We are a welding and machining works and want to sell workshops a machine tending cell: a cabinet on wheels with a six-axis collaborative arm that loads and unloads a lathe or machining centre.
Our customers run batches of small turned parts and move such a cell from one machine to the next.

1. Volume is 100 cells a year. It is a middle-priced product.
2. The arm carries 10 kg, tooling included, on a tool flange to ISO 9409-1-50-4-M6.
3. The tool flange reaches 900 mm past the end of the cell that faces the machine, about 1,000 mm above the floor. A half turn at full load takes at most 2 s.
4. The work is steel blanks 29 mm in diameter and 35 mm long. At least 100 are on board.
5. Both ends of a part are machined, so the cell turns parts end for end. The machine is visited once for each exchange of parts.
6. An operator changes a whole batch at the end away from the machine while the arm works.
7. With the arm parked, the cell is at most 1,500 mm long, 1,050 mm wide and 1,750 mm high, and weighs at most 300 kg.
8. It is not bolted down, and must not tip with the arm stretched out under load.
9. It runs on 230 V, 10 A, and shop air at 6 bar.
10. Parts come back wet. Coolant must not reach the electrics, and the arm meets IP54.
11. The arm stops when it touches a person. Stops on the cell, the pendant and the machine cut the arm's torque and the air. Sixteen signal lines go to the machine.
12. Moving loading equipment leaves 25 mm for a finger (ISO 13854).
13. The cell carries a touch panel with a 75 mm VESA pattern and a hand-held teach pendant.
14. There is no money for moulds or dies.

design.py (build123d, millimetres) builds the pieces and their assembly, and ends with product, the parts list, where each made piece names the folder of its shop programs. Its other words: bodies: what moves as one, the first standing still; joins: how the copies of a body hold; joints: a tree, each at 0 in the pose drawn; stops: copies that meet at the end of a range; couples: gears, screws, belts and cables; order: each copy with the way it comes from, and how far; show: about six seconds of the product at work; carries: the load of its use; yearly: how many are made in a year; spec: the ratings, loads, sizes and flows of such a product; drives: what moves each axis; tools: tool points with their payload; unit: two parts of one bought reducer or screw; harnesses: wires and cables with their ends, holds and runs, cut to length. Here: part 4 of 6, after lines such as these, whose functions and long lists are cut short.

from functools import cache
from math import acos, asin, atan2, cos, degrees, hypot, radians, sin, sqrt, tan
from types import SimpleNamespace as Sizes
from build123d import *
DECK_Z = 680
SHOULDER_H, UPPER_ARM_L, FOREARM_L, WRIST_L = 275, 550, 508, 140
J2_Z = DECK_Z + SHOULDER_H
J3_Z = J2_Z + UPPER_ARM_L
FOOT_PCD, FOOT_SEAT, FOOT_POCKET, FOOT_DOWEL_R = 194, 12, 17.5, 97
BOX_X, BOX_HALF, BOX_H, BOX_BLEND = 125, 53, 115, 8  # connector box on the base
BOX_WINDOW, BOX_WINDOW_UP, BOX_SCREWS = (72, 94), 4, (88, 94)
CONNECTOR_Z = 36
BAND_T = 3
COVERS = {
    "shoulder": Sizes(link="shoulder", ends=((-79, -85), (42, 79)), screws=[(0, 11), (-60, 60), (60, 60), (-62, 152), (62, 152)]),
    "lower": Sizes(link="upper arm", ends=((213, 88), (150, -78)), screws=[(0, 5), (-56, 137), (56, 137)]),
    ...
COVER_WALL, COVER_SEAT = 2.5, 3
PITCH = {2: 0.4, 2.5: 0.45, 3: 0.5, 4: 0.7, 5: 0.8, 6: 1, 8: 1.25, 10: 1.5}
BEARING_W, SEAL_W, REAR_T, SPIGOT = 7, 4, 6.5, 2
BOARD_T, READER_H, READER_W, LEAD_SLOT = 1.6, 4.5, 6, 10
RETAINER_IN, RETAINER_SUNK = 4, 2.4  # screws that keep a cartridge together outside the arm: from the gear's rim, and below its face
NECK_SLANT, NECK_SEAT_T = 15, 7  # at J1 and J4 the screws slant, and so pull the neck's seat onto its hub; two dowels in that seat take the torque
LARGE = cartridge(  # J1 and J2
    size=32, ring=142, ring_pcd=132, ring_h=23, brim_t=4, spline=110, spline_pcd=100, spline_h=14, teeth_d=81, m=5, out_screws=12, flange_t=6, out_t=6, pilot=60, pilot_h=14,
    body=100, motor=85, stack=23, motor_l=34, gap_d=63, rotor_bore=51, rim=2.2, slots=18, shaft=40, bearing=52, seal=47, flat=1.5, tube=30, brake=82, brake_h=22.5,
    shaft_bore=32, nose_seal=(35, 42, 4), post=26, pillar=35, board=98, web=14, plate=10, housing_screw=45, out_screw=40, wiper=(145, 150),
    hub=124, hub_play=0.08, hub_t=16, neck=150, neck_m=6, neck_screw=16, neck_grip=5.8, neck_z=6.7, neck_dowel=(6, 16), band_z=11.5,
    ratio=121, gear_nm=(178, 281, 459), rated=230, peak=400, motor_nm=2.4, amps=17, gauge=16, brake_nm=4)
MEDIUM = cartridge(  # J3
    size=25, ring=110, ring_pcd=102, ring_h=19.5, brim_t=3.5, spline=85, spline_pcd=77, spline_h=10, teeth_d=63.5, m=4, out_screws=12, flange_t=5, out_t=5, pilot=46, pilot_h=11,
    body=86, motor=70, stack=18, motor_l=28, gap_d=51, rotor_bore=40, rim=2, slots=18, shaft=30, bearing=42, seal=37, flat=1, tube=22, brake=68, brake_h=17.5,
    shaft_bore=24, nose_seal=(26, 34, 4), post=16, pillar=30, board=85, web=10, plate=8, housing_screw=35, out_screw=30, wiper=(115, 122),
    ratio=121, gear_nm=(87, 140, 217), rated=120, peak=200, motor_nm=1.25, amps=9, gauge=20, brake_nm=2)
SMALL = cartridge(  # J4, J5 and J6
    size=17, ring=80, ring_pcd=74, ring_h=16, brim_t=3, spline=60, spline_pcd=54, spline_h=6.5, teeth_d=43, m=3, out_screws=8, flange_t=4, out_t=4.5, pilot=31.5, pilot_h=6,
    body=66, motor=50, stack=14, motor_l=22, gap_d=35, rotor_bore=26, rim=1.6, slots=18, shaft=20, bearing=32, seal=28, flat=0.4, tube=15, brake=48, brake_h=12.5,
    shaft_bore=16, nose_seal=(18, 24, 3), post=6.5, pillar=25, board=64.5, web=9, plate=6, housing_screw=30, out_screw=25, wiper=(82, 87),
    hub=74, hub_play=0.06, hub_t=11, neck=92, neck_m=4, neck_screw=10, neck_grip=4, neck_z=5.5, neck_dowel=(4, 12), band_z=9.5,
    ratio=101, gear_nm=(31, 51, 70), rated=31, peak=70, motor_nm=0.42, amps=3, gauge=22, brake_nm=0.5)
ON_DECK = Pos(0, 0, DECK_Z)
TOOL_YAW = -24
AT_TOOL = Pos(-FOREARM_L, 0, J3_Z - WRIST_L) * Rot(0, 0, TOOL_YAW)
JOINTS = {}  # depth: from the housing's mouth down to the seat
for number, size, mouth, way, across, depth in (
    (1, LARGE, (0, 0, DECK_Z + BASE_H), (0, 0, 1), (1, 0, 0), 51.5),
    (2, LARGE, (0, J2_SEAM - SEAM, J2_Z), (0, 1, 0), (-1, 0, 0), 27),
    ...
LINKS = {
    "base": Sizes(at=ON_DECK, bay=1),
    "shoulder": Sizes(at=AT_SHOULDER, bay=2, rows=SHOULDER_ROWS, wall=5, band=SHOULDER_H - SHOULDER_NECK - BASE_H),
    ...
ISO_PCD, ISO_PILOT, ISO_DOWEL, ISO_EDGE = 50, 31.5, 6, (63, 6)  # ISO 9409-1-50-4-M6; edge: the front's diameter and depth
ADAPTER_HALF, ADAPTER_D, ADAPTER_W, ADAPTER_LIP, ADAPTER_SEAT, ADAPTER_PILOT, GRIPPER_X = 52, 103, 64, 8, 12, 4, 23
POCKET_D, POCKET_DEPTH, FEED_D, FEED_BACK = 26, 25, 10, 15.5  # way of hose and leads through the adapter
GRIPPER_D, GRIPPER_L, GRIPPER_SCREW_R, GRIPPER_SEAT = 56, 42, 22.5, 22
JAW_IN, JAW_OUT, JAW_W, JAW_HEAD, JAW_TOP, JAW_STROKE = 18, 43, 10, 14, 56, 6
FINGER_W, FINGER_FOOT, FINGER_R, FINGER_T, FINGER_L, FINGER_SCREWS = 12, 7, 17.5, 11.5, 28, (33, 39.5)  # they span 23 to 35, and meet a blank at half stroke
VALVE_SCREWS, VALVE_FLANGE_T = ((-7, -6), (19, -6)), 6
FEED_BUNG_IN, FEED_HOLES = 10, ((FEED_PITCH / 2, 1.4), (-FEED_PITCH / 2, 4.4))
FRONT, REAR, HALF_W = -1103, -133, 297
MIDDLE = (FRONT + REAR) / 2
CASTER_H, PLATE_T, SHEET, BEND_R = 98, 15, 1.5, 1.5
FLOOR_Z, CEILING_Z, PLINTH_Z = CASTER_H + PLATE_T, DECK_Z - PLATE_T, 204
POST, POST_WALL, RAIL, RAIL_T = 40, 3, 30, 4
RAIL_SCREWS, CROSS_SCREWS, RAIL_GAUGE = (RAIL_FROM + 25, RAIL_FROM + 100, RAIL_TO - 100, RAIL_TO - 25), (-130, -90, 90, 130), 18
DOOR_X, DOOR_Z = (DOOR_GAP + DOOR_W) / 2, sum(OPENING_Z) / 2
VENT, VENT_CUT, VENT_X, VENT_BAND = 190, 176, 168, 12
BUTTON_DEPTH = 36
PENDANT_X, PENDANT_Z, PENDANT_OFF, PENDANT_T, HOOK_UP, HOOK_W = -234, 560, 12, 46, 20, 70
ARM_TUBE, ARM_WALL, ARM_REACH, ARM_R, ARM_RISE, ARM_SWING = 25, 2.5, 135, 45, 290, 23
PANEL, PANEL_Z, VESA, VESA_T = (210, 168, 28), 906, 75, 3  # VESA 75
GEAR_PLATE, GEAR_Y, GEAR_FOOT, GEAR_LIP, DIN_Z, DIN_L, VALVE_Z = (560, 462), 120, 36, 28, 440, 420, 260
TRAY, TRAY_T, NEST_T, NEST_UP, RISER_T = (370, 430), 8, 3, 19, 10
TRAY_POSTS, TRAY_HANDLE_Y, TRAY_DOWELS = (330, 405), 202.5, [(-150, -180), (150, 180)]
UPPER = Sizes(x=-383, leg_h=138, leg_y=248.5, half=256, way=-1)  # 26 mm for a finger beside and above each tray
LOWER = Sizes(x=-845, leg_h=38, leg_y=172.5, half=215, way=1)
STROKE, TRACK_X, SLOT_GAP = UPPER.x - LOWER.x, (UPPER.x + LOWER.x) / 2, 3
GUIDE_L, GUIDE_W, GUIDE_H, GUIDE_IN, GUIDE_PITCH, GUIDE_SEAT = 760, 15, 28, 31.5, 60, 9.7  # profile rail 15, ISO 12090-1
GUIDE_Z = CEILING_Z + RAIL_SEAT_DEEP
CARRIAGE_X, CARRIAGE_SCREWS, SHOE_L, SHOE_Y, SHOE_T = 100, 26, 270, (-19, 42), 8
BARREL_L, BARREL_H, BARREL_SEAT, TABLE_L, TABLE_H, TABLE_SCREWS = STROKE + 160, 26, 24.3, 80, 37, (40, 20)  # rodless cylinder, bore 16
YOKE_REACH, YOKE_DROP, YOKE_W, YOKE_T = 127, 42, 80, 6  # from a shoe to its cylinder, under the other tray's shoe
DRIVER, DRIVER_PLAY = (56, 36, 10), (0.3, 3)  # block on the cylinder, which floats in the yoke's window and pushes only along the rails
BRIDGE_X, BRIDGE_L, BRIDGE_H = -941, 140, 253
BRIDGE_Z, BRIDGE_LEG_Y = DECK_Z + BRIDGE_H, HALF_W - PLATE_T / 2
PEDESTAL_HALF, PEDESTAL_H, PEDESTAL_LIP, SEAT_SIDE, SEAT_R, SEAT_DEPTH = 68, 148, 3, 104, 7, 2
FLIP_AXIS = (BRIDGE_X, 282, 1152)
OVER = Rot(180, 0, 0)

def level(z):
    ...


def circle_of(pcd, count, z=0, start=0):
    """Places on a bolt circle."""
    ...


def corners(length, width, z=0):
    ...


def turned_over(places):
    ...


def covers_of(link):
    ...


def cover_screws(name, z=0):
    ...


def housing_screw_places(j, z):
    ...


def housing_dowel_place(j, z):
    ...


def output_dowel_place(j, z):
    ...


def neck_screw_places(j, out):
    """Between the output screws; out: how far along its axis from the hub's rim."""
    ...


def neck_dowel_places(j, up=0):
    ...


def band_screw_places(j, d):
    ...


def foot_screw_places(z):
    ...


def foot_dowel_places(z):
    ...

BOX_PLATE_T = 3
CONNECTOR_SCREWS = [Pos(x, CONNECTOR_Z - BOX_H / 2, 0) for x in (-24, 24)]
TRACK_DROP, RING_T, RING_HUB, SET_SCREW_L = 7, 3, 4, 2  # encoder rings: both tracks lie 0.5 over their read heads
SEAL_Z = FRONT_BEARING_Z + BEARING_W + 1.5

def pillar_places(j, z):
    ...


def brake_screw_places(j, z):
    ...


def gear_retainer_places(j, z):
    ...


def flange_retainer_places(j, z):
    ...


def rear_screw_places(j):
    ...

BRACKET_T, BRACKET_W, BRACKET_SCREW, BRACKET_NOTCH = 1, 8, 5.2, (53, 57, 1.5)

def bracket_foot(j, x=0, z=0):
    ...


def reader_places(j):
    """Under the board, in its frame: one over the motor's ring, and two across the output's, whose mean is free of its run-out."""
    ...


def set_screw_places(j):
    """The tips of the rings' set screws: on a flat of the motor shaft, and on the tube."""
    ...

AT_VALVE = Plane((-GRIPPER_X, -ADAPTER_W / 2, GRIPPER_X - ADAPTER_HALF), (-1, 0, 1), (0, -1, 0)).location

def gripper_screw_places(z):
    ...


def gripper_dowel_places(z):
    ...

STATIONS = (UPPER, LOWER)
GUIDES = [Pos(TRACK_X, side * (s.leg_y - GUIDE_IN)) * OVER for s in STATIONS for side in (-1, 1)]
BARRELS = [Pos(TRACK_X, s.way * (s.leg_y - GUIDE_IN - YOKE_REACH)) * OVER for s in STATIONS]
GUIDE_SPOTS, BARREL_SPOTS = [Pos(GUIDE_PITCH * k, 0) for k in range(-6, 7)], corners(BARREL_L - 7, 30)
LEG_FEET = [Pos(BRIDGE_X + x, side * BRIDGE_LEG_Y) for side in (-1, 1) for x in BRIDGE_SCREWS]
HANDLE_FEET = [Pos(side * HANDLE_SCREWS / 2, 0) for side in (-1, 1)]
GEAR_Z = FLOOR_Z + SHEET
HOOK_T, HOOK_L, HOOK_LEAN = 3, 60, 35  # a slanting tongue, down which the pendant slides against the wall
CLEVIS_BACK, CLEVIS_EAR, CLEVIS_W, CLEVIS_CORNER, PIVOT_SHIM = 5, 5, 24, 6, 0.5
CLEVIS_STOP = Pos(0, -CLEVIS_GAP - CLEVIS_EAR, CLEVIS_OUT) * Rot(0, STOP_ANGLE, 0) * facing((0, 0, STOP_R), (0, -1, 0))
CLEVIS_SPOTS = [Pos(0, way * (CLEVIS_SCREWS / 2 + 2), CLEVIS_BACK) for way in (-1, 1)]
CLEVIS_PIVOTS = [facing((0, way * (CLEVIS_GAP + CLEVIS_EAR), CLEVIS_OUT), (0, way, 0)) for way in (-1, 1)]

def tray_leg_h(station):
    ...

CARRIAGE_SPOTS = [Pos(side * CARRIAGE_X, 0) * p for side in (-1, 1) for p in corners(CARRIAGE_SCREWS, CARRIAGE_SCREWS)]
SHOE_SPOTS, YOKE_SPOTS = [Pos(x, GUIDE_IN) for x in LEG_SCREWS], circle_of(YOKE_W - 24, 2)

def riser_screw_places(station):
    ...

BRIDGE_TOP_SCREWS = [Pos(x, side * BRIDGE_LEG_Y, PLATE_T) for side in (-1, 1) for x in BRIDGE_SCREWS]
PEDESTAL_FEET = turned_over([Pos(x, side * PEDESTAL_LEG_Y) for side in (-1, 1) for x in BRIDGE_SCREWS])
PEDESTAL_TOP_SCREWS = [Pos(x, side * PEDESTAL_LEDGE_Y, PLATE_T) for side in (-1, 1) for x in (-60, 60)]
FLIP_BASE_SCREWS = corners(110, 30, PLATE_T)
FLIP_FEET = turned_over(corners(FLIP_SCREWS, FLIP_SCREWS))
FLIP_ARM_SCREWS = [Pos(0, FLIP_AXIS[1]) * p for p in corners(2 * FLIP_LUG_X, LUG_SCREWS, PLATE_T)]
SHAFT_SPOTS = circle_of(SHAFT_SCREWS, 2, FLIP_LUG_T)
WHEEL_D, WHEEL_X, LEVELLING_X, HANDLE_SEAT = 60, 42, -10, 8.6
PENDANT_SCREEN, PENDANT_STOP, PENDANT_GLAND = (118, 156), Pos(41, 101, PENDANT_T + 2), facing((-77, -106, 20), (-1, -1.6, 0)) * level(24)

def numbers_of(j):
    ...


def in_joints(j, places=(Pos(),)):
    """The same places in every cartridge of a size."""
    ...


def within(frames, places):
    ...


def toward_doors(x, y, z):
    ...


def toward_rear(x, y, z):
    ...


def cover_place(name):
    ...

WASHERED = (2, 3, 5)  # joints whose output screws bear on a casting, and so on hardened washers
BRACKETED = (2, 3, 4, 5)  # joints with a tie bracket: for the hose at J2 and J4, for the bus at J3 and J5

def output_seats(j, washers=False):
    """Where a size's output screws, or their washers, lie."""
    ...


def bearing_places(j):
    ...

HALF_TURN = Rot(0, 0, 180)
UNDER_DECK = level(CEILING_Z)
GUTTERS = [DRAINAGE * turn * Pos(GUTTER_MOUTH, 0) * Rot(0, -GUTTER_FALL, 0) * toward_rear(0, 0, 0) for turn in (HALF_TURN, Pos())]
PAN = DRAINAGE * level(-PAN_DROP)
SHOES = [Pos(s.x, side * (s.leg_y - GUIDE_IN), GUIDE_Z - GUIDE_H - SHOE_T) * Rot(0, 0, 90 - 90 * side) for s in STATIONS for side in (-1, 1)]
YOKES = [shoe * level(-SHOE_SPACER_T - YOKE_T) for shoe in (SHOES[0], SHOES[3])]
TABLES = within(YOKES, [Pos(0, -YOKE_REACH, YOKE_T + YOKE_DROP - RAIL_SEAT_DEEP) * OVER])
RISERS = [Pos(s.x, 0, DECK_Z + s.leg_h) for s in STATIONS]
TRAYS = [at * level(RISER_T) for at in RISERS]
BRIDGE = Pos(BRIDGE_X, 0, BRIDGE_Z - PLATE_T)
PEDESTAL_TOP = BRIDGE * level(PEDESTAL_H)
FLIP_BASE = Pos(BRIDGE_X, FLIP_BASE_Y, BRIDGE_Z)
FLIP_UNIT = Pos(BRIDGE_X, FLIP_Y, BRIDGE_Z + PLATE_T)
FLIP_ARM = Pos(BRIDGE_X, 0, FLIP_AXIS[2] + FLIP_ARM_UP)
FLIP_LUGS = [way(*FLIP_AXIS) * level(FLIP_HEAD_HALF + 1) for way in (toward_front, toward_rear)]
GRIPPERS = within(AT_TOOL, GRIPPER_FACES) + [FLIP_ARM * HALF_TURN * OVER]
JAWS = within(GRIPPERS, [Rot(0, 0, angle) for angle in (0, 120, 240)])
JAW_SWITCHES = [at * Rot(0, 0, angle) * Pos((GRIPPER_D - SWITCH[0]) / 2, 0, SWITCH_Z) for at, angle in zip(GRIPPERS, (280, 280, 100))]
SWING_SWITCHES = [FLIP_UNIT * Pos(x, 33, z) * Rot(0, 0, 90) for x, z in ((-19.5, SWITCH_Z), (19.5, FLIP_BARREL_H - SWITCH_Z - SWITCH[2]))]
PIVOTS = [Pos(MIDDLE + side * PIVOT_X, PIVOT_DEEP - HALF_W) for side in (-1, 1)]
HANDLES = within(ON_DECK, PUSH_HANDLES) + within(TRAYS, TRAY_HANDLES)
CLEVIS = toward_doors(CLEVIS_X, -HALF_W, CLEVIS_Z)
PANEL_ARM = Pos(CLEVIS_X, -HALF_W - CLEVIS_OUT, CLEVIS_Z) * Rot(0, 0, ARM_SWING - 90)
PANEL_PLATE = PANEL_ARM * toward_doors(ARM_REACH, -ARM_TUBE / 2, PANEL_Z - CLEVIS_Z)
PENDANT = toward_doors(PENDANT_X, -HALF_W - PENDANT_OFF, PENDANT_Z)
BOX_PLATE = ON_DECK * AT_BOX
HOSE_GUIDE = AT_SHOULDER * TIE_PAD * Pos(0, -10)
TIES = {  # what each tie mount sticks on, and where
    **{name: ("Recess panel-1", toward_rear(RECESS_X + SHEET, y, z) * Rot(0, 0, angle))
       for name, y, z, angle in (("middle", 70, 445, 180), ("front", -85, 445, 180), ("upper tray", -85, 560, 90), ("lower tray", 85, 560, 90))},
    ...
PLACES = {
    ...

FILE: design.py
    "Swivel stop": [CLEVIS * CLEVIS_STOP * OVER],
    "Tube insert": [PANEL_ARM * Pos(ARM_REACH, 0, ARM_RISE)],
    "Pivot shim": within(within(CLEVIS, CLEVIS_PIVOTS), [level(-CLEVIS_EAR) * OVER]),
    "Weld nut": turned_over([CLEVIS * p * level(-CLEVIS_BACK - SHEET - POST_WALL) for p in CLEVIS_SPOTS] + [PANEL_ARM * p * level(ARM_TUBE / 2 - ARM_WALL) for p in (Pos(), OVER)]),
    "Panel arm": [PANEL_ARM],
    "Panel plate": [PANEL_PLATE],
    "Touch panel": [PANEL_PLATE * level(VESA_T)],
    "Panel screen": [PANEL_PLATE * level(VESA_T + PANEL[2] - 1)],
    "Panel screw": turned_over(within(PANEL_PLATE, corners(VESA, VESA))),
    "Pendant": [PENDANT],
    "Pendant face": [PENDANT * level(PENDANT_T - 2)],
    "Pendant stop": [PENDANT * PENDANT_STOP],
    "Upper leg": [toward_doors(UPPER.x, side * UPPER.leg_y + PLATE_T / 2, GUIDE_Z - GUIDE_H + tray_leg_h(UPPER) / 2) for side in (-1, 1)],
    "Upper riser top": [RISERS[0]],
    "Lower leg": [toward_doors(LOWER.x, side * LOWER.leg_y + PLATE_T / 2, GUIDE_Z - GUIDE_H + tray_leg_h(LOWER) / 2) for side in (-1, 1)],
    "Lower riser top": [RISERS[1]],
    "Guide rail": within(level(GUIDE_Z), GUIDES),
    "Carriage": within(SHOES, [Pos(side * CARRIAGE_X, 0, SHOE_T + GUIDE_H) * OVER for side in (-1, 1)]),
    "Guide screw": within(within(level(GUIDE_Z), GUIDES), within(level(GUIDE_SEAT), GUIDE_SPOTS)),
    "Shoe": SHOES,
    "Carriage screw": within(SHOES, turned_over(CARRIAGE_SPOTS)),
    "Shoe screw": within(SHOES, turned_over(SHOE_SPOTS)),
    "Tray cylinder": within(UNDER_DECK, BARRELS),
    "Cylinder table": TABLES,
    "Cylinder screw": within(within(UNDER_DECK, BARRELS), within(level(BARREL_SEAT), BARREL_SPOTS)),
    "Yoke": YOKES,
    "Shoe spacer": within(YOKES, [level(YOKE_T)]),
    "Driver block": within(TABLES, [level(TABLE_H)]),
    "Yoke screw": within(YOKES, turned_over(YOKE_SPOTS)),

    "Table screw": within(TABLES, corners(*TABLE_SCREWS, TABLE_H + DRIVER[2])),
    "Bridge leg": [toward_doors(BRIDGE_X, side * BRIDGE_LEG_Y + PLATE_T / 2, DECK_Z + (BRIDGE_H - PLATE_T) / 2) for side in (-1, 1)],
    "Leg screw": turned_over(within(level(CEILING_Z), LEG_FEET)),
    "Riser screw": [at * p for at, s in zip(RISERS, STATIONS) for p in riser_screw_places(s)],
    "Tray dowel": within(RISERS, [Pos(x, y) for x, y in TRAY_DOWELS]),
    "Tray base": TRAYS,
    "Tray spacer": within(TRAYS, corners(*TRAY_POSTS, TRAY_T)),
    "Nest plate": within(TRAYS, [level(TRAY_T + NEST_UP)]),
    "Stacking pin": within(TRAYS, corners(*TRAY_POSTS, TRAY_T + NEST_UP + NEST_T)),
    "Tray screw": turned_over(within(TRAYS, corners(*TRAY_POSTS))),
    "Handle": HANDLES,
    "Handle screw": within(HANDLES, [p * level(HANDLE_SEAT) for p in HANDLE_FEET]),
    "Bridge top": [BRIDGE],
    "Bridge screw": within(BRIDGE, BRIDGE_TOP_SCREWS + PEDESTAL_FEET),
    "Pedestal side": [BRIDGE * turn * toward_doors(0, PLATE_T - PEDESTAL_HALF, PLATE_T + PEDESTAL_H / 2) for turn in (Pos(), HALF_TURN)],
    "Pedestal top": [PEDESTAL_TOP],
    "Pedestal screw": within(PEDESTAL_TOP, PEDESTAL_TOP_SCREWS),
    "Flip base": [FLIP_BASE],
    "Flip base screw": within(FLIP_BASE, FLIP_BASE_SCREWS) + within(FLIP_UNIT * level(-PLATE_T), FLIP_FEET),
    "Flip cylinder": [FLIP_UNIT],
    "Flip head": [FLIP_UNIT],
    "Flip shaft": [toward_rear(*FLIP_AXIS)],
    "Swing switch": SWING_SWITCHES,
    "Flip lug": FLIP_LUGS,
    "Lug screw": within(FLIP_LUGS, SHAFT_SPOTS),
    "Flip arm": [FLIP_ARM],
    "Flip arm screw": within(FLIP_ARM, FLIP_ARM_SCREWS),
    "Base": [ON_DECK],
    "Foot screw": within(ON_DECK, foot_screw_places(FOOT_SEAT)),
    "Foot dowel": within(ON_DECK, foot_dowel_places(-13)),
    "Box plate": [BOX_PLATE],
    "Box screw": within(BOX_PLATE, corners(*BOX_SCREWS, BOX_PLATE_T)),
    "Base connector": [BOX_PLATE * Pos(0, CONNECTOR_Z - BOX_H / 2, BOX_PLATE_T)],
    "Connector screw": within(BOX_PLATE * level(BOX_PLATE_T + 4), CONNECTOR_SCREWS),
    "Shoulder": [LINKS["shoulder"].at],
    "Upper arm": [LINKS["upper arm"].at],
    "Elbow": [LINKS["elbow"].at],
    "Forearm": [LINKS["forearm"].at],
    "Wrist": [LINKS["wrist"].at],
    "Shoulder cover": [cover_place("shoulder")],
    "Shoulder gasket": [cover_place("shoulder")],
    "Lower cover": [cover_place("lower")],
    "Lower gasket": [cover_place("lower")],
    "Upper cover": [cover_place("upper")],
    "Upper gasket": [cover_place("upper")],
    "Elbow cover": [cover_place("elbow")],
    "Elbow gasket": [cover_place("elbow")],
    "Forearm cover": [cover_place("forearm")],
    "Forearm gasket": [cover_place("forearm")],
    "Wrist cover": [cover_place("wrist")],
    "Wrist gasket": [cover_place("wrist")],
    "Cover screw": [LINKS[cover.link].at * p for name, cover in COVERS.items() for p in cover_screws(name, COVER_SEAT)],
    "Coupling hub 32": [JOINTS[1].at],
    "Neck dowel 32": within(JOINTS[1].at, turned_over(neck_dowel_places(LARGE, NECK_SEAT_T - 0.5))),
    "Neck screw 32": within(JOINTS[1].at, neck_screw_places(LARGE, LARGE.neck_grip)),
    "Band 32": within(JOINTS[1].at, [Pos(), HALF_TURN]),
    "Coupling hub 17": [JOINTS[4].at],
    "Neck dowel 17": within(JOINTS[4].at, turned_over(neck_dowel_places(SMALL, NECK_SEAT_T - 0.5))),
    "Neck screw 17": within(JOINTS[4].at, neck_screw_places(SMALL, SMALL.neck_grip)),
    "Band 17": within(JOINTS[4].at, [Pos(), HALF_TURN]),
    "Band screw": [JOINTS[n].at * p * level(-0.3) for n in (1, 4) for p in band_screw_places(JOINTS[n].j, JOINTS[n].j.neck + 2 * BAND_T)],
    "Motor carrier 32": in_joints(LARGE),
    "Rear flange 32": in_joints(LARGE),
    "Motor shaft 32": in_joints(LARGE),
    "Output flange 32": in_joints(LARGE),
    "Cable tube 32": in_joints(LARGE),
    "Drive board 32": in_joints(LARGE, [level(LARGE.board_z) * OVER]),
    "Tail bush 32": in_joints(LARGE),
    "Cable mouth 32": in_joints(LARGE),
    "Flexspline 32": in_joints(LARGE),
    "Roller outer ring 32": in_joints(LARGE),
    "Roller inner ring 32": in_joints(LARGE),
    "Circular spline 32": in_joints(LARGE),
    "Wave generator 32": in_joints(LARGE),
    "Stator 32": in_joints(LARGE),
    "Front winding 32": in_joints(LARGE, [level(-LARGE.overhang)]),
    "Rear winding 32": in_joints(LARGE, [level(-LARGE.motor_l)]),
    "Rotor 32": in_joints(LARGE, [level(-LARGE.overhang - LARGE.stack)]),
    "Bearing outer 32": in_joints(LARGE, bearing_places(LARGE)),
    "Bearing inner 32": in_joints(LARGE, bearing_places(LARGE)),
    "Bearing shim 32": in_joints(LARGE, [bearing_places(LARGE)[1] * OVER]),
    "Shaft seal 32": in_joints(LARGE, [level(SEAL_Z)]),
    "Nose seal 32": in_joints(LARGE, [level(LARGE.seal_floor) * OVER]),
    "Brake 32": in_joints(LARGE),
    "Brake disc 32": in_joints(LARGE),
    "Motor encoder ring 32": in_joints(LARGE),
    "Output encoder ring 32": in_joints(LARGE),
    "Pillar 32": in_joints(LARGE, pillar_places(LARGE, LARGE.brake_z)),
    "Gear retainer 32": in_joints(LARGE, gear_retainer_places(LARGE, LARGE.ring_top - RETAINER_SUNK)),
    "Housing screw 32": in_joints(LARGE, housing_screw_places(LARGE, LARGE.ring_top)),
    "Output screw 32": output_seats(LARGE),
    "Output washer 32": output_seats(LARGE, washers=True),
    "Output dowel 32": in_joints(LARGE, output_dowel_place(LARGE, LARGE.spline_top - 4.5)),
    "Wiper ring 32": [JOINTS[n].at * level(JOINTS[n].depth) for n in numbers_of(LARGE)],
    "Motor carrier 25": in_joints(MEDIUM),
    "Rear flange 25": in_joints(MEDIUM),
    "Motor shaft 25": in_joints(MEDIUM),
    "Output flange 25": in_joints(MEDIUM),
    "Cable tube 25": in_joints(MEDIUM),
    "Drive board 25": in_joints(MEDIUM, [level(MEDIUM.board_z) * OVER]),
    "Tail bush 25": in_joints(MEDIUM),
    "Cable mouth 25": in_joints(MEDIUM),
    "Flexspline 25": in_joints(MEDIUM),
    "Roller outer ring 25": in_joints(MEDIUM),
    "Roller inner ring 25": in_joints(MEDIUM),
    "Circular spline 25": in_joints(MEDIUM),
    "Wave generator 25": in_joints(MEDIUM),
    "Stator 25": in_joints(MEDIUM),
    "Front winding 25": in_joints(MEDIUM, [level(-MEDIUM.overhang)]),
    "Rear winding 25": in_joints(MEDIUM, [level(-MEDIUM.motor_l)]),
    "Rotor 25": in_joints(MEDIUM, [level(-MEDIUM.overhang - MEDIUM.stack)]),
    "Bearing outer 25": in_joints(MEDIUM, bearing_places(MEDIUM)),
    "Bearing inner 25": in_joints(MEDIUM, bearing_places(MEDIUM)),
    "Bearing shim 25": in_joints(MEDIUM, [bearing_places(MEDIUM)[1] * OVER]),
    "Shaft seal 25": in_joints(MEDIUM, [level(SEAL_Z)]),
    "Nose seal 25": in_joints(MEDIUM, [level(MEDIUM.seal_floor) * OVER]),
    "Brake 25": in_joints(MEDIUM),
    "Brake disc 25": in_joints(MEDIUM),
    "Motor encoder ring 25": in_joints(MEDIUM),
    "Output encoder ring 25": in_joints(MEDIUM),
    "Pillar 25": in_joints(MEDIUM, pillar_places(MEDIUM, MEDIUM.brake_z)),
    "Gear retainer 25": in_joints(MEDIUM, gear_retainer_places(MEDIUM, MEDIUM.ring_top - RETAINER_SUNK)),
    "Housing screw 25": in_joints(MEDIUM, housing_screw_places(MEDIUM, MEDIUM.ring_top)),
    "Output screw 25": output_seats(MEDIUM),
    "Output washer 25": output_seats(MEDIUM, washers=True),
    "Output dowel 25": in_joints(MEDIUM, output_dowel_place(MEDIUM, MEDIUM.spline_top - 4.5)),
    "Wiper ring 25": [JOINTS[n].at * level(JOINTS[n].depth) for n in numbers_of(MEDIUM)],
    "Motor carrier 17": in_joints(SMALL),
    "Rear flange 17": in_joints(SMALL),
    "Motor shaft 17": in_joints(SMALL),
    "Output flange 17": in_joints(SMALL),
    "Cable tube 17": in_joints(SMALL),
    "Drive board 17": in_joints(SMALL, [level(SMALL.board_z) * OVER]),
    "Tail bush 17": in_joints(SMALL),
    "Cable mouth 17": in_joints(SMALL),
    "Flexspline 17": in_joints(SMALL),
    "Roller outer ring 17": in_joints(SMALL),
    "Roller inner ring 17": in_joints(SMALL),
    "Circular spline 17": in_joints(SMALL),
    "Wave generator 17": in_joints(SMALL),
    "Stator 17": in_joints(SMALL),
    "Front winding 17": in_joints(SMALL, [level(-SMALL.overhang)]),
    "Rear winding 17": in_joints(SMALL, [level(-SMALL.motor_l)]),
    "Rotor 17": in_joints(SMALL, [level(-SMALL.overhang - SMALL.stack)]),
    "Bearing outer 17": in_joints(SMALL, bearing_places(SMALL)),
    "Bearing inner 17": in_joints(SMALL, bearing_places(SMALL)),
    "Bearing shim 17": in_joints(SMALL, [bearing_places(SMALL)[1] * OVER]),
    "Shaft seal 17": in_joints(SMALL, [level(SEAL_Z)]),
    "Nose seal 17": in_joints(SMALL, [level(SMALL.seal_floor) * OVER]),
    "Brake 17": in_joints(SMALL),
    "Brake disc 17": in_joints(SMALL),
    "Motor encoder ring 17": in_joints(SMALL),
    "Output encoder ring 17": in_joints(SMALL),
    "Pillar 17": in_joints(SMALL, pillar_places(SMALL, SMALL.brake_z)),
    "Gear retainer 17": in_joints(SMALL, gear_retainer_places(SMALL, SMALL.ring_top - RETAINER_SUNK)),
    "Housing screw 17": in_joints(SMALL, housing_screw_places(SMALL, SMALL.ring_top)),
    "Output screw 17": output_seats(SMALL),
    "Output washer 17": output_seats(SMALL, washers=True),
    "Output dowel 17": in_joints(SMALL, output_dowel_place(SMALL, SMALL.spline_top - 4.5)),
    "Wiper ring 17": [JOINTS[n].at * level(JOINTS[n].depth) for n in numbers_of(SMALL)],
    "Housing dowel": [joint.at * p for joint in JOINTS.values() for p in housing_dowel_place(joint.j, -6.5)],
    "Flange retainer": [joint.at * p for joint in JOINTS.values() for p in flange_retainer_places(joint.j, joint.j.out_z - 0.3)],
    "Tie bracket": [JOINTS[n].at * bracket_foot(JOINTS[n].j) * Rot(90, 0, 0) for n in BRACKETED],
    "Bracket screw": [JOINTS[n].at * bracket_foot(JOINTS[n].j, BRACKET_SCREW, BRACKET_T) for n in BRACKETED],
    "Tube bung": [JOINTS[6].at * level(SMALL.pilot_z)],
    "Ring set screw": [joint.at * p * level(SET_SCREW_L) for joint in JOINTS.values() for p in set_screw_places(joint.j)],
    "Rear flange screw": [joint.at * p for joint in JOINTS.values() for p in rear_screw_places(joint.j)],
    "Brake screw": [joint.at * p for joint in JOINTS.values() for p in brake_screw_places(joint.j, joint.j.brake_z - 7)],
    "Board screw": [joint.at * p for joint in JOINTS.values() for p in pillar_places(joint.j, joint.j.board_z - BOARD_T)],
    "Encoder reader": [joint.at * p for joint in JOINTS.values() for p in within(level(joint.j.board_z) * OVER, reader_places(joint.j))],
    "Tool flange": [JOINTS[6].at],
    "Tool dowel": within(AT_TOOL, circle_of(ISO_PCD, 1, -5, 135)),
    "Tool adapter": [AT_TOOL],
    "Feed bung": [AT_TOOL * AT_VALVE * Pos(0, -FEED_BACK, -FEED_BUNG_IN) * Rot(0, 0, -90)],
    "Adapter screw": turned_over(within(AT_TOOL, circle_of(ISO_PCD, 4, -ADAPTER_SEAT))),
    "Gripper body": GRIPPERS,
    "Gripper jaw": JAWS,
    "Jaw switch": JAW_SWITCHES,
    "Gripper dowel": within(GRIPPERS, gripper_dowel_places(-6)),
    "Gripper screw": within(GRIPPERS, gripper_screw_places(GRIPPER_SEAT)),
    "Finger": within(JAWS, [level(JAW_TOP)]),
    "Finger screw": within(JAWS, [Pos(r, 0, JAW_TOP + FINGER_FOOT) for r in FINGER_SCREWS]),
    "Tool valve": [AT_TOOL * AT_VALVE],
    "Valve screw": within(AT_TOOL * AT_VALVE, [Pos(x, y, VALVE_FLANGE_T) for x, y in VALVE_SCREWS]),
}


# ================================================================ Parts list, bodies, joins and order of assembly
S235, DC01, DX51D, SS304 = "mild steel S235", "steel DC01", "galvanised steel DX51D", "stainless steel 304"
NYLON, ABS_V0 = "PA6", "ABS V0"
ALU, ALU7, A356 = "aluminium 6061-T6", "aluminium 7075-T6", "aluminium A356"
WHITE, CREAM, GREY, TAUPE = "white paint", "#fbf8ee paint", "#9a9a9a paint", "#a39593 paint"
SILVER, BLUE, TAN = "#f2f2f2 anodised", "#c8d0f5 anodised", "#e8b888 anodised"
CASTER = "levelling caster, wheel 60, plate 73 x 73, 250 kg"
FILTER_FAN = "filter fan 92 mm, 24 V 2 W, snap-in"
BUTTON = "push button 22 mm, 1 NO, 24 V"
STOP = "emergency stop button 22 mm, 2 NC, turn to release"
STACK_LIGHT = "stack light 50 mm, three LED tiers, 24 V 3 W, wall foot"
TOUCH_PANEL = "resistive touch panel 10 inch, 24 V 10 W, RS-485"
TEACH_PENDANT = "teach pendant 7 inch with stop button and enabling switch, 24 V"
SWIVEL_UNIT = "pneumatic swivel actuator, bore 50, 90 degrees, 20 N m, with two end switches, and two air feeds and four wires through its shaft"
BALL_GUIDE = f"profile rail 15 with two carriages, {GUIDE_L} long, 11.4 kN"
RODLESS = f"rodless air cylinder, bore 16, stroke {STROKE}, 120 N at 6 bar, both ports at one end, with two reed switches and two 2 J shock absorber stops"
GRIPPER = "pneumatic three-jaw gripping cylinder, bore 40, 6 mm a jaw, spring-assisted, with a two-point jaw switch"


def gear(j):
    nominal, mean, peak = j.gear_nm
    return f"strain wave reducer, high-torque hat type size {j.size}, {j.ratio - 1} to 1, {nominal} N m (mean to {mean}, peak {peak}), with crossed roller bearing {j.ring}"


def motor(j):
    return f"frameless torque motor {j.motor} x {j.stack}, 48 V, {30 * j.ratio} rpm, {j.motor_nm} N m"


def bearing(j):
    return f"thin section bearing {j.shaft} x {j.bearing} x {BEARING_W}, radial, sealed"


def brake(j):
    return f"spring-applied hollow-shaft brake {j.brake_nm} N m, 48 V, bore {j.tail}"


def made(folder, material, finish):
    return {"folder": folder, "material": material, "finish": finish}


def bought(name, material, finish, grams, **more):
    return {"bought": name, "material": material, "finish": finish, "grams": grams, **more}


def point(frame, x=0, y=0, z=0):
    return [round(v, 3) for v in (frame * Pos(x, y, z)).position]


def direction(frame, x=0, y=0, z=1):
    return [round(v, 6) for v in (frame * Pos(x, y, z)).position - frame.position]


def thread(male, d, pitch, z0, z1, x=0):
    return {"male": male, "d": d, "pitch": pitch, "from": [x, 0, z0], "to": [x, 0, z1]}


def threads(sets):
    return [{"male": False, "d": h.d, "pitch": PITCH[h.d], "from": point(p), "to": point(p, z=-h.depth)} for h in sets for p in h.places]


def pillar(length):
    return bought(f"male-female hexagon standoff M3 x {length} + 6", "brass", "brass", length / 5, threads=[thread(True, 3, 0.5, 0, -6), thread(False, 3, 0.5, length, length - 7)])


def every(*names):
    return [f"{name}-{k + 1}" for name in names for k in range(len(PLACES[name]))]


def share(k, among, *names):
    """The copies that belong to the k-th of several like groups."""
    return [copy for name in names for copy in every(name)[k * len(PLACES[name]) // among:(k + 1) * len(PLACES[name]) // among]]


def of_joint(number, *kinds):
    j = JOINTS[number].j
    alike = numbers_of(j)
    return [copy for kind in kinds for copy in (share(number - 1, 6, kind) if kind in PLACES else share(alike.index(number), len(alike), f"{kind} {j.size}"))]


def cover_parts(name):
    owners = [owner for owner, cover in COVERS.items() for _ in cover.screws]
    return f"{name.capitalize()} gasket-1", f"{name.capitalize()} cover-1", [f"Cover screw-{k + 1}" for k, owner in enumerate(owners) if owner == name]


def mounts_on(copy):
    return [mount for mount, (host, _) in zip(every("Tie mount"), TIES.values()) if host == copy]


def tie_parts(number):
    return share(BRACKETED.index(number), len(BRACKETED), "Tie bracket", "Bracket screw") if number in BRACKETED else every("Tube bung") * (number == 6)


def output_washers(number):
    return every(f"Output washer {JOINTS[number].j.size}") * (number in WASHERED)


def neck_parts(number):
    size = JOINTS[number].j.size
    return every(f"Coupling hub {size}"), every(f"Neck dowel {size}"), every(f"Neck screw {size}"), every(f"Band {size}"), share(number > 1, 2, "Band screw")


FIXED = ("Motor carrier", "Rear flange", "Drive board", "Flexspline", "Roller outer ring", "Stator", "Front winding", "Rear winding", "Bearing outer", "Bearing shim", "Shaft seal", "Brake",
         "Pillar", "Housing screw", "Housing dowel", "Rear flange screw", "Brake screw", "Board screw", "Encoder reader", "Tail bush", "Cable mouth", "Wiper ring", "Gear retainer")
SPINNING = ("Motor shaft", "Wave generator", "Rotor", "Bearing inner", "Brake disc", "Motor encoder ring")
OUTPUT = ("Roller inner ring", "Circular spline", "Output flange", "Cable tube", "Output encoder ring", "Output screw", "Output dowel", "Nose seal", "Flange retainer")
SHUTTLE = ("Carriage", "Shoe", "Carriage screw", "Shoe screw", "Cylinder table", "Yoke", "Shoe spacer", "Driver block", "Yoke screw", "Table screw", "Riser screw", "Tray dowel",
           "Tray base", "Tray spacer", "Nest plate", "Stacking pin", "Tray screw")
CHAIN = ["cabinet", *list(LINKS)[1:], "tool"]
HANDS = (("part", "tool"), ("blank", "tool"), ("flip", "flip arm"))
JAW_NAMES = [f"{hand} jaw {k}" for hand, _ in HANDS for k in (1, 2, 3)]
DOOR_NAMES, DOOR_SWING, TRAY_NAMES, PENDANT_LIFT = ("left door", "right door"), 109, ("upper tray", "lower tray"), 300
OFF_HOOK = direction(Rot(HOOK_LEAN, 0, 0))
# The arm's own ranges; in the cell, the controller's safety zones keep it off the cabinet, which J2 alone reaches at about 145
# J3 goes 155 and J5 145 each way from straight, which is -90 for both; there the bare links near each other
RANGES = {1: [-180, 180], 2: [-180, 180], 3: [-245, 65], 4: [-180, 180], 5: [-235, 55], 6: [-360, 360]}


def bodies():
    out = {name: [] for name in CHAIN}
    out["cabinet"] += ["Bottom plate-1"]
    for number, link in enumerate(LINKS, 1):
        out[CHAIN[number - 1]] += every(link.capitalize()) + of_joint(number, *FIXED)
        fast, slow = of_joint(number, "Ring set screw")
        out[CHAIN[number]] += [*of_joint(number, *OUTPUT), slow, *tie_parts(number), *output_washers(number)] + (sum(neck_parts(number), []) if number in (1, 4) else [])
        out[f"J{number} rotor"] = [*of_joint(number, *SPINNING), fast]
        for gasket, cover, screws in map(cover_parts, covers_of(link)):
            out[link] += [gasket, cover, *screws]
    out["upper arm"] += mounts_on("Upper arm-1") + every("Hose guide")
    out["tool"] += every("Tool flange", "Tool dowel", "Tool adapter", "Feed bung", "Adapter screw", "Tool valve", "Valve screw")
    out["flip arm"] = every("Flip shaft", "Flip lug", "Lug screw", "Flip arm", "Flip arm screw") + mounts_on("Flip arm-1")
    for k, (_, carrier) in enumerate(HANDS):
        out[carrier] += share(k, 3, "Gripper body", "Jaw switch", "Gripper dowel", "Gripper screw")
    for k, name in enumerate(JAW_NAMES):
        out[name] = share(k, 9, "Gripper jaw", "Finger", "Finger screw")
    for k, name in enumerate(DOOR_NAMES):
        out[name] = share(k, 2, "Door", "Door vent", "Door pull", "Door tag")
    for k, (name, height) in enumerate(zip(TRAY_NAMES, ("Upper", "Lower"))):
        out[name] = every(f"{height} riser top", f"{height} leg") + share(k, 2, *SHUTTLE) + share(k + 1, 3, "Handle", "Handle screw")
    return {**out, "pendant": every("Pendant", "Pendant face", "Pendant stop")}


def joints():
    out = []
    for number, joint in JOINTS.items():
        axis = {"type": "hinge", "on": CHAIN[number - 1], "at": point(joint.at), "axis": joint.way}
        out += [{"name": f"J{number}", "moves": CHAIN[number], "range": RANGES[number], **axis}, {"name": f"J{number} rotor", "moves": f"J{number} rotor", **axis}]
    out.append({"name": "flip", "type": "hinge", "on": "cabinet", "moves": "flip arm", "at": FLIP_AXIS, "axis": [-1, 0, 0], "range": [0, 90]})
    for k, (name, at) in enumerate(zip(JAW_NAMES, JAWS)):
        out.append({"name": name, "type": "slide", "on": HANDS[k // 3][1], "moves": name, "at": point(at, JAW_IN, 0, GRIPPER_L), "axis": direction(at, -1, 0, 0), "range": [0, JAW_STROKE]})
    for name, station, at in zip(TRAY_NAMES, STATIONS, YOKES):
        out.append({"name": name, "type": "slide", "on": "cabinet", "moves": name, "at": point(at, z=YOKE_DROP), "axis": [station.way, 0, 0], "range": [0, STROKE]})
    out.append({"name": "pendant", "type": "slide", "on": "cabinet", "moves": "pendant", "at": point(PENDANT), "axis": OFF_HOOK, "range": [0, PENDANT_LIFT], "loose": True})
    for k, name in enumerate(DOOR_NAMES):  # the right door opens fully once the pendant is off its hook
        out.append({"name": name, "type": "hinge", "on": "cabinet", "moves": name, "at": point(PIVOTS[k], z=DOOR_Z), "axis": [0, 0, 2 * k - 1], "range": [0, DOOR_SWING],
                    "holds_by": share(k, 2, "Door catch", "Door")})
    return out


def joins():
    """Screws that turn or shake (arm, tool, shuttles, flip arm, panel pivot) go in with thread-locker. A wave generator thrusts both ways, and is pressed on with retaining compound."""
    welds = [  # MAG fillets on the frame, TIG stitches inside the skins
        *[(post, "Bottom plate-1") for post in every("Post", "Panel post")], ("Side rail-1", "Panel post-1"), ("Side rail-2", "Post-1"),
        ("Cross rail-1", "Post-2"), ("Cross rail-1", "Post-3"), ("Gusset-1", "Post-2"), ("Gusset-2", "Post-3"),
        *[(f"Gutter-{k + 1}", other) for k in range(2) for other in share(k, 2, "Gutter end", "Pan runner")], *[("Drip pan-1", other) for other in every("Pan side", "Drain pipe")],
        *[(runner, wall) for runner in every("Pan runner") for wall in every("Near skin", "Far skin")],
        *[("Overhang-1", gusset) for gusset in every("Gusset")],
        *[(wall, post) for wall in every("Near plinth", "Near skin") for post in ("Panel post-1", "Post-3")],
        *[(wall, post) for wall in every("Far plinth", "Far skin") for post in ("Post-1", "Post-2")],
        ("Near skin-1", "Side rail-1"), ("Far skin-1", "Side rail-2"), ("Near skin-1", "Near plinth-1"), ("Far skin-1", "Far plinth-1"),
        *[("Recess plinth-1", wall) for wall in every("Near plinth", "Far plinth")], *[("Recess panel-1", wall) for wall in every("Near skin", "Far skin")],
        ("Rear panel-1", "Post-2"), ("Rear panel-1", "Post-3"), *[(cheek, other) for cheek in every("Rear cheek") for other in every("Rear cover", "Rear panel")],
        *zip(every("Pivot lug"), 2 * every("Near plinth", "Near skin")), ("Catch bar-1", "Near plinth-1"), ("Pendant hook-1", "Near skin-1"), ("Panel plate-1", "Panel arm-1"),
        *zip(every("Weld nut"), 2 * every("Panel post") + 2 * every("Panel arm"))]
    out = [[a, b, "weld"] for a, b in welds]
    out += [[a, b, "press"] for a, b in zip(every("Door pin"), every("Pivot lug"))]
    out += [[pin, "Overhang-1", "press"] for pin in every("Foot dowel")] + [["Tool dowel-1", "Tool adapter-1", "press"], ["Tube bung-1", *of_joint(6, "Cable tube"), "press"],
                                                                       ["Feed bung-1", "Tool adapter-1", "press"]]
    out += [[pin, f"Coupling hub {j.size}-1", "press"] for j in (LARGE, SMALL) for pin in every(f"Neck dowel {j.size}")]
    out += [[pin, seat, "press"] for pin, seat in zip(every("Gripper dowel"), 4 * every("Tool adapter") + 2 * every("Flip arm"))]
    out += [[nut, sheet, "press"] for kind, sheet in (("Plate nut", "Electrical plate-1"), ("Cable cover nut", "Rear panel-1"), ("Skin nut", "Far skin-1")) for nut in every(kind)]
    out += [[unit, "DIN rail-1", "snap"] for unit in every("Breaker", "Power supply", "Safety relay", "PLC")]
    out += [[grille, "Recess panel-1", "snap"] for grille in every("Fan grille")] + [["Mains inlet-1", "Far skin-1", "snap"]]
    out += [[mount, host, "glue"] for mount, (host, _) in zip(every("Tie mount"), TIES.values())]
    out += [["Hose guide-1", "Upper arm-1", "glue"], ["Cable bush-1", "Panel post-1", "glue"], ["Tube insert-1", "Panel arm-1", "glue"], ["Panel screen-1", "Touch panel-1", "glue"]]
    out += [["Drip pan-1", runner, "rests"] for runner in every("Pan runner")] + [["Strainer-1", "Drip pan-1", "rests"], ["Coolant can-1", "Floor-1", "rests"]]
    out += [[tag, door, "glue"] for tag, door in zip(every("Door tag"), every("Door"))] + [["Swivel stop-1", "Clevis-1", "press"]]
    for k, riser in enumerate(every("Upper riser top", "Lower riser top")):
        out += [[unit, f"Door-{k + 1}", "snap"] for unit in share(k, 2, "Door vent", "Door pull")]
        out += [[pin, riser, "press"] for pin in share(k, 2, "Tray dowel")] + [[f"Tray base-{k + 1}", riser, "rests"]]
    for number, link in enumerate(LINKS, 1):
        for kind, seat, how in (
            ("Stator", "Motor carrier", "glue"), ("Rotor", "Motor shaft", "glue"), ("Wave generator", "Motor shaft", "press"), ("Bearing inner", "Motor shaft", "press"),
            ("Shaft seal", "Motor carrier", "press"), ("Nose seal", "Output flange", "press"), ("Cable tube", "Output flange", "press"), ("Output dowel", "Output flange", "press"),
            ("Encoder reader", "Drive board", "solder"), ("Tail bush", "Drive board", "glue"), ("Cable mouth", "Tail bush", "glue"), ("Output encoder ring", "Cable tube", "glue"),
        ):
            out += [[copy, *of_joint(number, seat), how] for copy in of_joint(number, kind)]
        out += [[*of_joint(number, kind), f"{link.capitalize()}-1", how] for kind, how in (("Housing dowel", "press"), ("Wiper ring", "glue"))]
    return out


ABOVE, BELOW, NEAR, FAR, AHEAD, BEHIND = [0, 0, 1], [0, 0, -1], [0, -1, 0], [0, 1, 0], [-1, 0, 0], [1, 0, 0]
OUT_ABOVE, OUT_NEAR = (0, 0, 600), (0, -600, 0)


def put(copies, way=None, travel=60):
    step = {"put": [copies] if isinstance(copies, str) else copies}
    return {**step, "from": list(way), "travel": travel} if way else step


def led(copies, *moves):
    return {"put": copies, "path": [list(move) for move in moves]}


def place_of(copy):
    name, _, k = copy.rpartition("-")
    return PLACES[name][int(k) - 1]


def through_door(copy, x, *moves, z):
    """A step for what is brought in through the door opening, at x and z."""
    reached = sum(map(Vector, moves), place_of(copy).position)
    return led([copy], *moves, Vector(x, 50 - HALF_W, z) - reached, (0, -150, 0))


def from_own_side(copy):
    """A step for what is brought in through the doors or the hatch, and up between gutter and skin."""
    x, y, _ = place_of(copy).position
    return led([copy], (0, 0, -200), (MIDDLE - x, 0, 0), (0, y, 0))


def driven(copies, travel=50):
    """Steps for screws and the like: each comes down its own axis."""
    ways = {}
    for copy in copies:
        ways.setdefault(tuple(direction(place_of(copy))), []).append(copy)
    return [put(same, way, travel) for way, same in ways.items()]


def group(name, steps, way, travel):
    return [{"group": name, "steps": steps}, put("@" + name, way, travel)]


def cartridge_steps(number):
    def parts(*kinds):
        return of_joint(number, *kinds)

    front, back = list(JOINTS[number].way), direction(JOINTS[number].at, z=-1)
    outer, inner, (fast, slow), holder = parts("Bearing outer"), parts("Bearing inner"), parts("Ring set screw"), tie_parts(number)
    output = [put(parts("Output flange")), put(parts("Nose seal"), back), put(parts("Cable tube"), back), put(parts("Output dowel") + holder[:1], front), *driven(holder[1:])]
    board = [put(parts("Drive board")), put(parts("Encoder reader"), front), put(parts("Tail bush"), back), put(parts("Cable mouth"), back)]
    return [
        put(parts("Motor carrier")), put(parts("Stator", "Front winding", "Rear winding"), back),
        *group(f"J{number} shaft", [put(parts("Motor shaft")), put(parts("Rotor"), back, 90), put([outer[0], inner[0]], front), put([outer[1], inner[1]], back)], back, 110),
        put(parts("Bearing shim"), back), put(parts("Rear flange"), back), *driven(parts("Rear flange screw")), put(parts("Shaft seal"), front),
        put(parts("Brake", "Brake disc"), back), *driven(parts("Brake screw")), put(parts("Motor encoder ring"), back), *driven([fast]),
        put(parts("Flexspline", "Roller outer ring", "Roller inner ring", "Circular spline", "Wave generator"), front), *driven(parts("Gear retainer")),
        *group(f"J{number} output", output, front, 160), *driven(parts("Flange retainer")), put(parts("Output encoder ring"), back), *driven([slow]), *driven(parts("Pillar")),
        *group(f"J{number} board", board, back, 30), *driven(parts("Board screw"))]


def gripper_steps(k):
    way = direction(GRIPPERS[k])
    return [put(share(k, 3, "Gripper body", "Gripper jaw", "Jaw switch"), way), *driven(share(k, 3, "Gripper screw")), put(share(k, 3, "Finger"), way), *driven(share(k, 3, "Finger screw"))]


def shuttle_steps():
    """Guides, cylinders and shuttles go on the deck before that goes on the frame."""
    steps = [put(share(k, 4, "Guide rail", "Carriage"), BELOW) for k in range(4)] + [put(share(k, 2, "Tray cylinder", "Cylinder table"), BELOW) for k in range(2)]
    for k, station in enumerate(STATIONS):
        screws = share(k, 2, "Guide screw")
        free = [screw for screw in screws if (place_of(screw).position.X - TRACK_X) * station.way > 0]
        aside = {carriage: [station.way * STROKE, 0, 0] for carriage in share(k, 2, "Carriage")}
        steps += [put(free, BELOW), {**put([screw for screw in screws if screw not in free], BELOW), "aside": aside}]
    return steps + [
        *driven(every("Cylinder screw")), put(every("Shoe"), BELOW), *driven(every("Carriage screw")), put(every("Upper leg", "Lower leg"), ABOVE, 80), *driven(every("Shoe screw")),
        put(every("Upper riser top", "Lower riser top"), ABOVE), *driven(every("Riser screw", "Tray dowel")),
        put(every("Shoe spacer", "Driver block"), BELOW), put(every("Yoke"), BELOW), *driven(every("Yoke screw", "Table screw"))]


def gutter_steps(k):
    steps = [put(share(k, 2, "Gutter")), put(share(k, 2, "Gutter end"), direction(GUTTERS[k])), put(share(k, 2, "Pan runner"), BELOW)]
    return group(f"gutter {k + 1}", steps, ABOVE, 120)

def cabinet_steps():
    (*washers, frame_washer, deck_washer), (*studs, frame_stud, deck_stud) = every("Earth lock washer"), every("Earth screw")
    return [
        put("Bottom plate-1"), put(every("Post", "Panel post"), ABOVE), *[put(nut, ABOVE, 80) for nut in share(0, 2, "Weld nut")],
        put(every("Gusset"), BEHIND), put("Overhang-1", ABOVE),
        put(every("Near plinth", "Far plinth"), ABOVE, 600), put(every("Near skin", "Far skin"), ABOVE, 600),
        put("Recess plinth-1", AHEAD, 120), put("Recess panel-1", AHEAD, 120),
        put("Rear panel-1", ABOVE, 600), *driven(every("Cable cover nut"), 20), led(every("Skin nut"), (0, -40, 0), (-70, 0, 0), (0, -160, 0), OUT_ABOVE),
        *group("rear cover", [put("Rear cover-1"), put("Rear cheek-1", FAR), put("Rear cheek-2", NEAR)], BEHIND, 120),
        led(every("Pivot lug", "Catch bar"), (0, 200, 0), OUT_ABOVE), put("Pendant hook-1", NEAR), *gutter_steps(0), *gutter_steps(1),
        put(every("Side rail"), ABOVE), put("Cross rail-1", ABOVE),
        *[put(share(k, 4, "Caster", "Caster wheel", "Levelling wheel"), BELOW) for k in range(4)], *driven(every("Caster screw"), 110),
        led(["Floor-1"], (0, 15, 0), (0, 0, 60), OUT_NEAR),
        {"group": "electrical plate", "steps": [
            put("Electrical plate-1"), put(every("Plate nut"), NEAR), put(every("DIN rail", "Valve block", "Dump valve") + washers, FAR),
            *driven(every("Rail screw") + every("Unit screw")[:4] + studs), put(every("Breaker", "Power supply", "Safety relay", "PLC") + mounts_on("Electrical plate-1"), FAR)]},
        {**led(["@electrical plate"], (0, 0, -30), (0, -700, 0)), "turn": {"at": [MIDDLE, GEAR_Y, GEAR_Z + GEAR_PLATE[1]], "axis": AHEAD, "angle": 40}},  # tilted through the doors
        led(every("Floor screw")[4:], (0, 0, 80), OUT_NEAR), *driven(every("Roof screw")),
        led(["Controller-1"], (0, 0, 48), OUT_NEAR), led(every("Floor screw")[:4], (0, 0, 80), OUT_NEAR),
        *driven(every("Mains inlet", "Pendant gland", "Air union", "Grommet"), 30), *driven(every("Gland nut", "Union nut"), 30), put("Cable bush-1", FAR),
        led(["Main switch-1"], (0, -270, 0), OUT_ABOVE), put(every("Switch handle", "Air unit"), FAR), *driven(every("Switch screw") + every("Unit screw")[4:]),
        *[led([copy], (0, 0, 80), (0, -360, 0), (-130, 0, 0), OUT_NEAR) for copy in (frame_washer, frame_stud)],
        put(mounts_on("Floor-1"), ABOVE), led(mounts_on("Recess panel-1"), (105, 0, -20), OUT_NEAR),
        *[put(share(k, 2, "Fan grille", "Fan"), AHEAD) for k in range(2)],
        *[put([body, knob], AHEAD) for body, knob in zip(every("Button body", "Stop body"), every("Red button", "Green button", "Blue button", "Stop knob"))],
        led(["Button nut-1"], (BUTTON_DEPTH - 1.2, 0, 0), OUT_ABOVE), led(every("Button nut")[1:], (45, 0, 0), (0, 0, -30), (160, 0, 0), OUT_NEAR),
        put(every("Light foot", "Red tier", "Yellow tier", "Green tier"), NEAR), led(every("Light screw"), (0, -20, 0), (90, 0, -90)), led(every("Light nut"), (0, 40, 0), (200, 0, 0), OUT_NEAR),
        *group("deck", [put("Deck-1"), put(every("Bridge leg"), ABOVE), *driven(every("Leg screw")), put(deck_washer, BELOW), put(deck_stud, BELOW), *shuttle_steps()], ABOVE, 100),
        put(mounts_on("Overhang-1"), BELOW), put(mounts_on("Bridge leg-2"), FAR),
        *[from_own_side(screw) for screw in every("Deck screw")[:2 * len(RAIL_SCREWS)]],
        *[through_door(screw, MIDDLE, (0, 0, -110), z=DOOR_Z + 160) for screw in every("Deck screw")[2 * len(RAIL_SCREWS):]],
        {"group": "mains cover", "steps": [put("Mains cover-1"), put(every("Mains cover nut"), NEAR)]},
        led(["@mains cover"], (0, -60, 0), (0, 0, -40), (0, -445, 0), (-150, 0, 0), OUT_NEAR), *driven(every("Mains cover screw")),
        put(share(0, 3, "Handle"), ABOVE), *driven(share(0, 3, "Handle screw"))]


def arm_steps():
    steps = [put(every("Foot dowel"), ABOVE), put("Base-1", ABOVE), *driven(every("Foot screw"), 120)]
    for number, link in enumerate([*list(LINKS)[1:], "tool flange"], 1):
        way = JOINTS[number].way
        steps += [put(of_joint(number, "Housing dowel", "Wiper ring"), way), *group(f"J{number}", cartridge_steps(number), way, 150), *driven(of_joint(number, "Housing screw"), 70)]
        if number in (1, 4):
            hub, dowels, screws, halves, band_screws = neck_parts(number)
            steps += [*group(f"J{number} hub", [put(hub), put(dowels, way)], way, 90), *driven(of_joint(number, "Output screw")), put(every(link.capitalize()), way, 90), *driven(screws, 30)]
            steps += [put(half, direction(JOINTS[number].at, side, 0, 0), 90) for half, side in zip(halves, (1, -1))] + driven(band_screws, 20)
        else:
            steps += [put(every(link.capitalize()), way, 110), *driven(output_washers(number), 130), *driven(of_joint(number, "Output screw"), 130)]
        if link == "upper arm":
            steps += [led(mounts_on("Upper arm-1") + every("Hose guide"), (0, 35, 0), (0, 0, J3_Z - HOSE_GUIDE.position.Z), (0, 120, 0))]
    steps += [*group("box plate", [put("Box plate-1"), put("Base connector-1", BEHIND), *driven(every("Connector screw"))], BEHIND, 40), *driven(every("Box screw"))]
    steps += [*group("adapter", [put("Tool adapter-1"), put("Tool dowel-1", ABOVE), *driven(every("Gripper dowel")[:4])], BELOW, 60), *driven(every("Adapter screw"), 70)]
    steps += [*driven(every("Feed bung")), put("Tool valve-1", NEAR), *driven(every("Valve screw"))]
    for gasket, cover, screws in map(cover_parts, COVERS):
        steps += driven([gasket]) + driven([cover]) + driven(screws)
    return steps + gripper_steps(0) + gripper_steps(1)


def station_steps():
    flip = [put(every("Flip cylinder", "Flip head", "Flip shaft", "Swing switch")), put("Flip base-1", BELOW), *driven(every("Flip base screw")[4:]), *driven(every("Flip lug")), *driven(every("Lug screw")),
            *group("flip arm", [put("Flip arm-1"), *driven(every("Gripper dowel")[4:])], ABOVE, 60), *driven(every("Flip arm screw")), put(mounts_on("Flip arm-1"), BELOW), *gripper_steps(2)]
    bridge = [put("Bridge top-1"), put(every("Pedestal side"), ABOVE), *driven(every("Bridge screw")[4:]), put("Pedestal top-1", ABOVE), *driven(every("Pedestal screw"))]
    steps = [*group("bridge", bridge, ABOVE, 60), *driven(every("Bridge screw")[:4]), *group("flip unit", flip, ABOVE, 200), *driven(every("Flip base screw")[:4])]
    for k, name in enumerate(TRAY_NAMES):
        tray = [put(share(k, 2, "Tray base")), *[put(share(k, 2, piece), ABOVE) for piece in ("Tray spacer", "Nest plate", "Stacking pin")], *driven(share(k, 2, "Tray screw")),
                put(share(k + 1, 3, "Handle"), ABOVE), *driven(share(k + 1, 3, "Handle screw"))]
        steps += [{"group": name, "steps": tray}, {"put": ["@" + name], "path": [[0, 0, 20], [-460, 0, 0]] if k else [[0, 0, 100]]}]
    return steps


def fitting_steps():
    pan = [put("Drip pan-1"), put("Pan side-1", AHEAD), put("Pan side-2", BEHIND), put("Drain pipe-1", BELOW), *driven(every("Strainer"))]
    steps = [led(["Coolant can-1"], (0, 0, 50), OUT_NEAR), *group("pan", pan, direction(PAN, *NEAR), 620), put(every("Door catch"), ABOVE, 30), *driven(every("Catch screw"), 20)]
    for k, name in enumerate(DOOR_NAMES):
        steps += group(name, [put(share(k, 2, "Door")), put(share(k, 2, "Door tag"), FAR)], NEAR, 60)
    steps.append(put(every("Door washer"), NEAR))
    for k, pin in enumerate(every("Door pin")):  # through the vents' cut-outs
        up, side = 1 if k % 2 else -1, 1 if k > 1 else -1
        steps.append(through_door(pin, MIDDLE + VENT_X * side, (0, 0, 15 * up), (-13.5 * side, 0, 0), (0, 12.5, 0), (0, 0, -170 * up), (0, 32, 0), z=DOOR_Z))
    face = direction(PANEL_PLATE)
    panel = [put("Panel arm-1"), put(share(1, 2, "Weld nut"), direction(PANEL_ARM, -1, 0, 0)), put("Panel plate-1", face), put("Tube insert-1", ABOVE),
             put(every("Touch panel", "Panel screen"), face), *driven(every("Panel screw"))]
    return steps + [
        put(every("Door vent", "Door pull"), NEAR), put("Clevis-1", NEAR), *driven(every("Clevis screw")),
        *group("panel", panel, direction(PANEL_ARM, 1, 0, 0), 60), put(every("Pivot shim"), AHEAD), *driven(every("Pivot screw"), 20), put("Swivel stop-1", BELOW, 20),
        put("Hatch-1", FAR), *driven(every("Hatch screw")),
        put("Cable cover-1", BEHIND, 280), *driven(every("Cable cover screw")), put(every("Pendant", "Pendant face", "Pendant stop"), OFF_HOOK, 90)]


def grip(hand, stroke):
    return {name: stroke for name in JAW_NAMES if name.startswith(hand)}


def reach(hand, tip, way=BELOW):
    """Joint angles that put the fingertips of the part or the blank gripper at a point, pointing the given way."""
    side, tip, way = 1 if hand == "blank" else -1, Vector(tip), Vector(way)
    outward = Vector(tip.X, tip.Y) - way * way.dot(Vector(tip.X, tip.Y))
    axis, across = ((way + outward.normalized() * sign).normalized() for sign in (1, -1))
    wrist = tip - way * (JAW_TOP + FINGER_L) - axis * (WRIST_L + ADAPTER_HALF - GRIPPER_X) - across * GRIPPER_X - Vector(0, 0, J2_Z)
    span = wrist.length
    base = degrees(atan2(-wrist.Y, -wrist.X))
    shoulder = degrees(asin(wrist.Z / span) + acos((UPPER_ARM_L**2 + span**2 - FOREARM_L**2) / (2 * UPPER_ARM_L * span))) - 90
    elbow = 90 - degrees(acos((UPPER_ARM_L**2 + FOREARM_L**2 - span**2) / (2 * UPPER_ARM_L * FOREARM_L)))
    axis, across = (v.rotate(Axis.Z, -base).rotate(Axis.Y, elbow - shoulder) for v in (axis, across * side))
    roll = (degrees(atan2(-axis.Y, -axis.Z)) + 135) % 180 - 135
    axis, across = (v.rotate(Axis.X, roll) for v in (axis, across))
    pitch = (degrees(atan2(axis.X, -axis.Z)) + 270) % 360 - 270
    across = across.rotate(Axis.Y, pitch)
    angles = (base, shoulder, elbow, roll, pitch, (TOOL_YAW - degrees(atan2(across.Y, across.X)) + 90) % 360 - 90)
    return {f"J{number}": round(angle, 2) for number, angle in enumerate(angles, 1)}
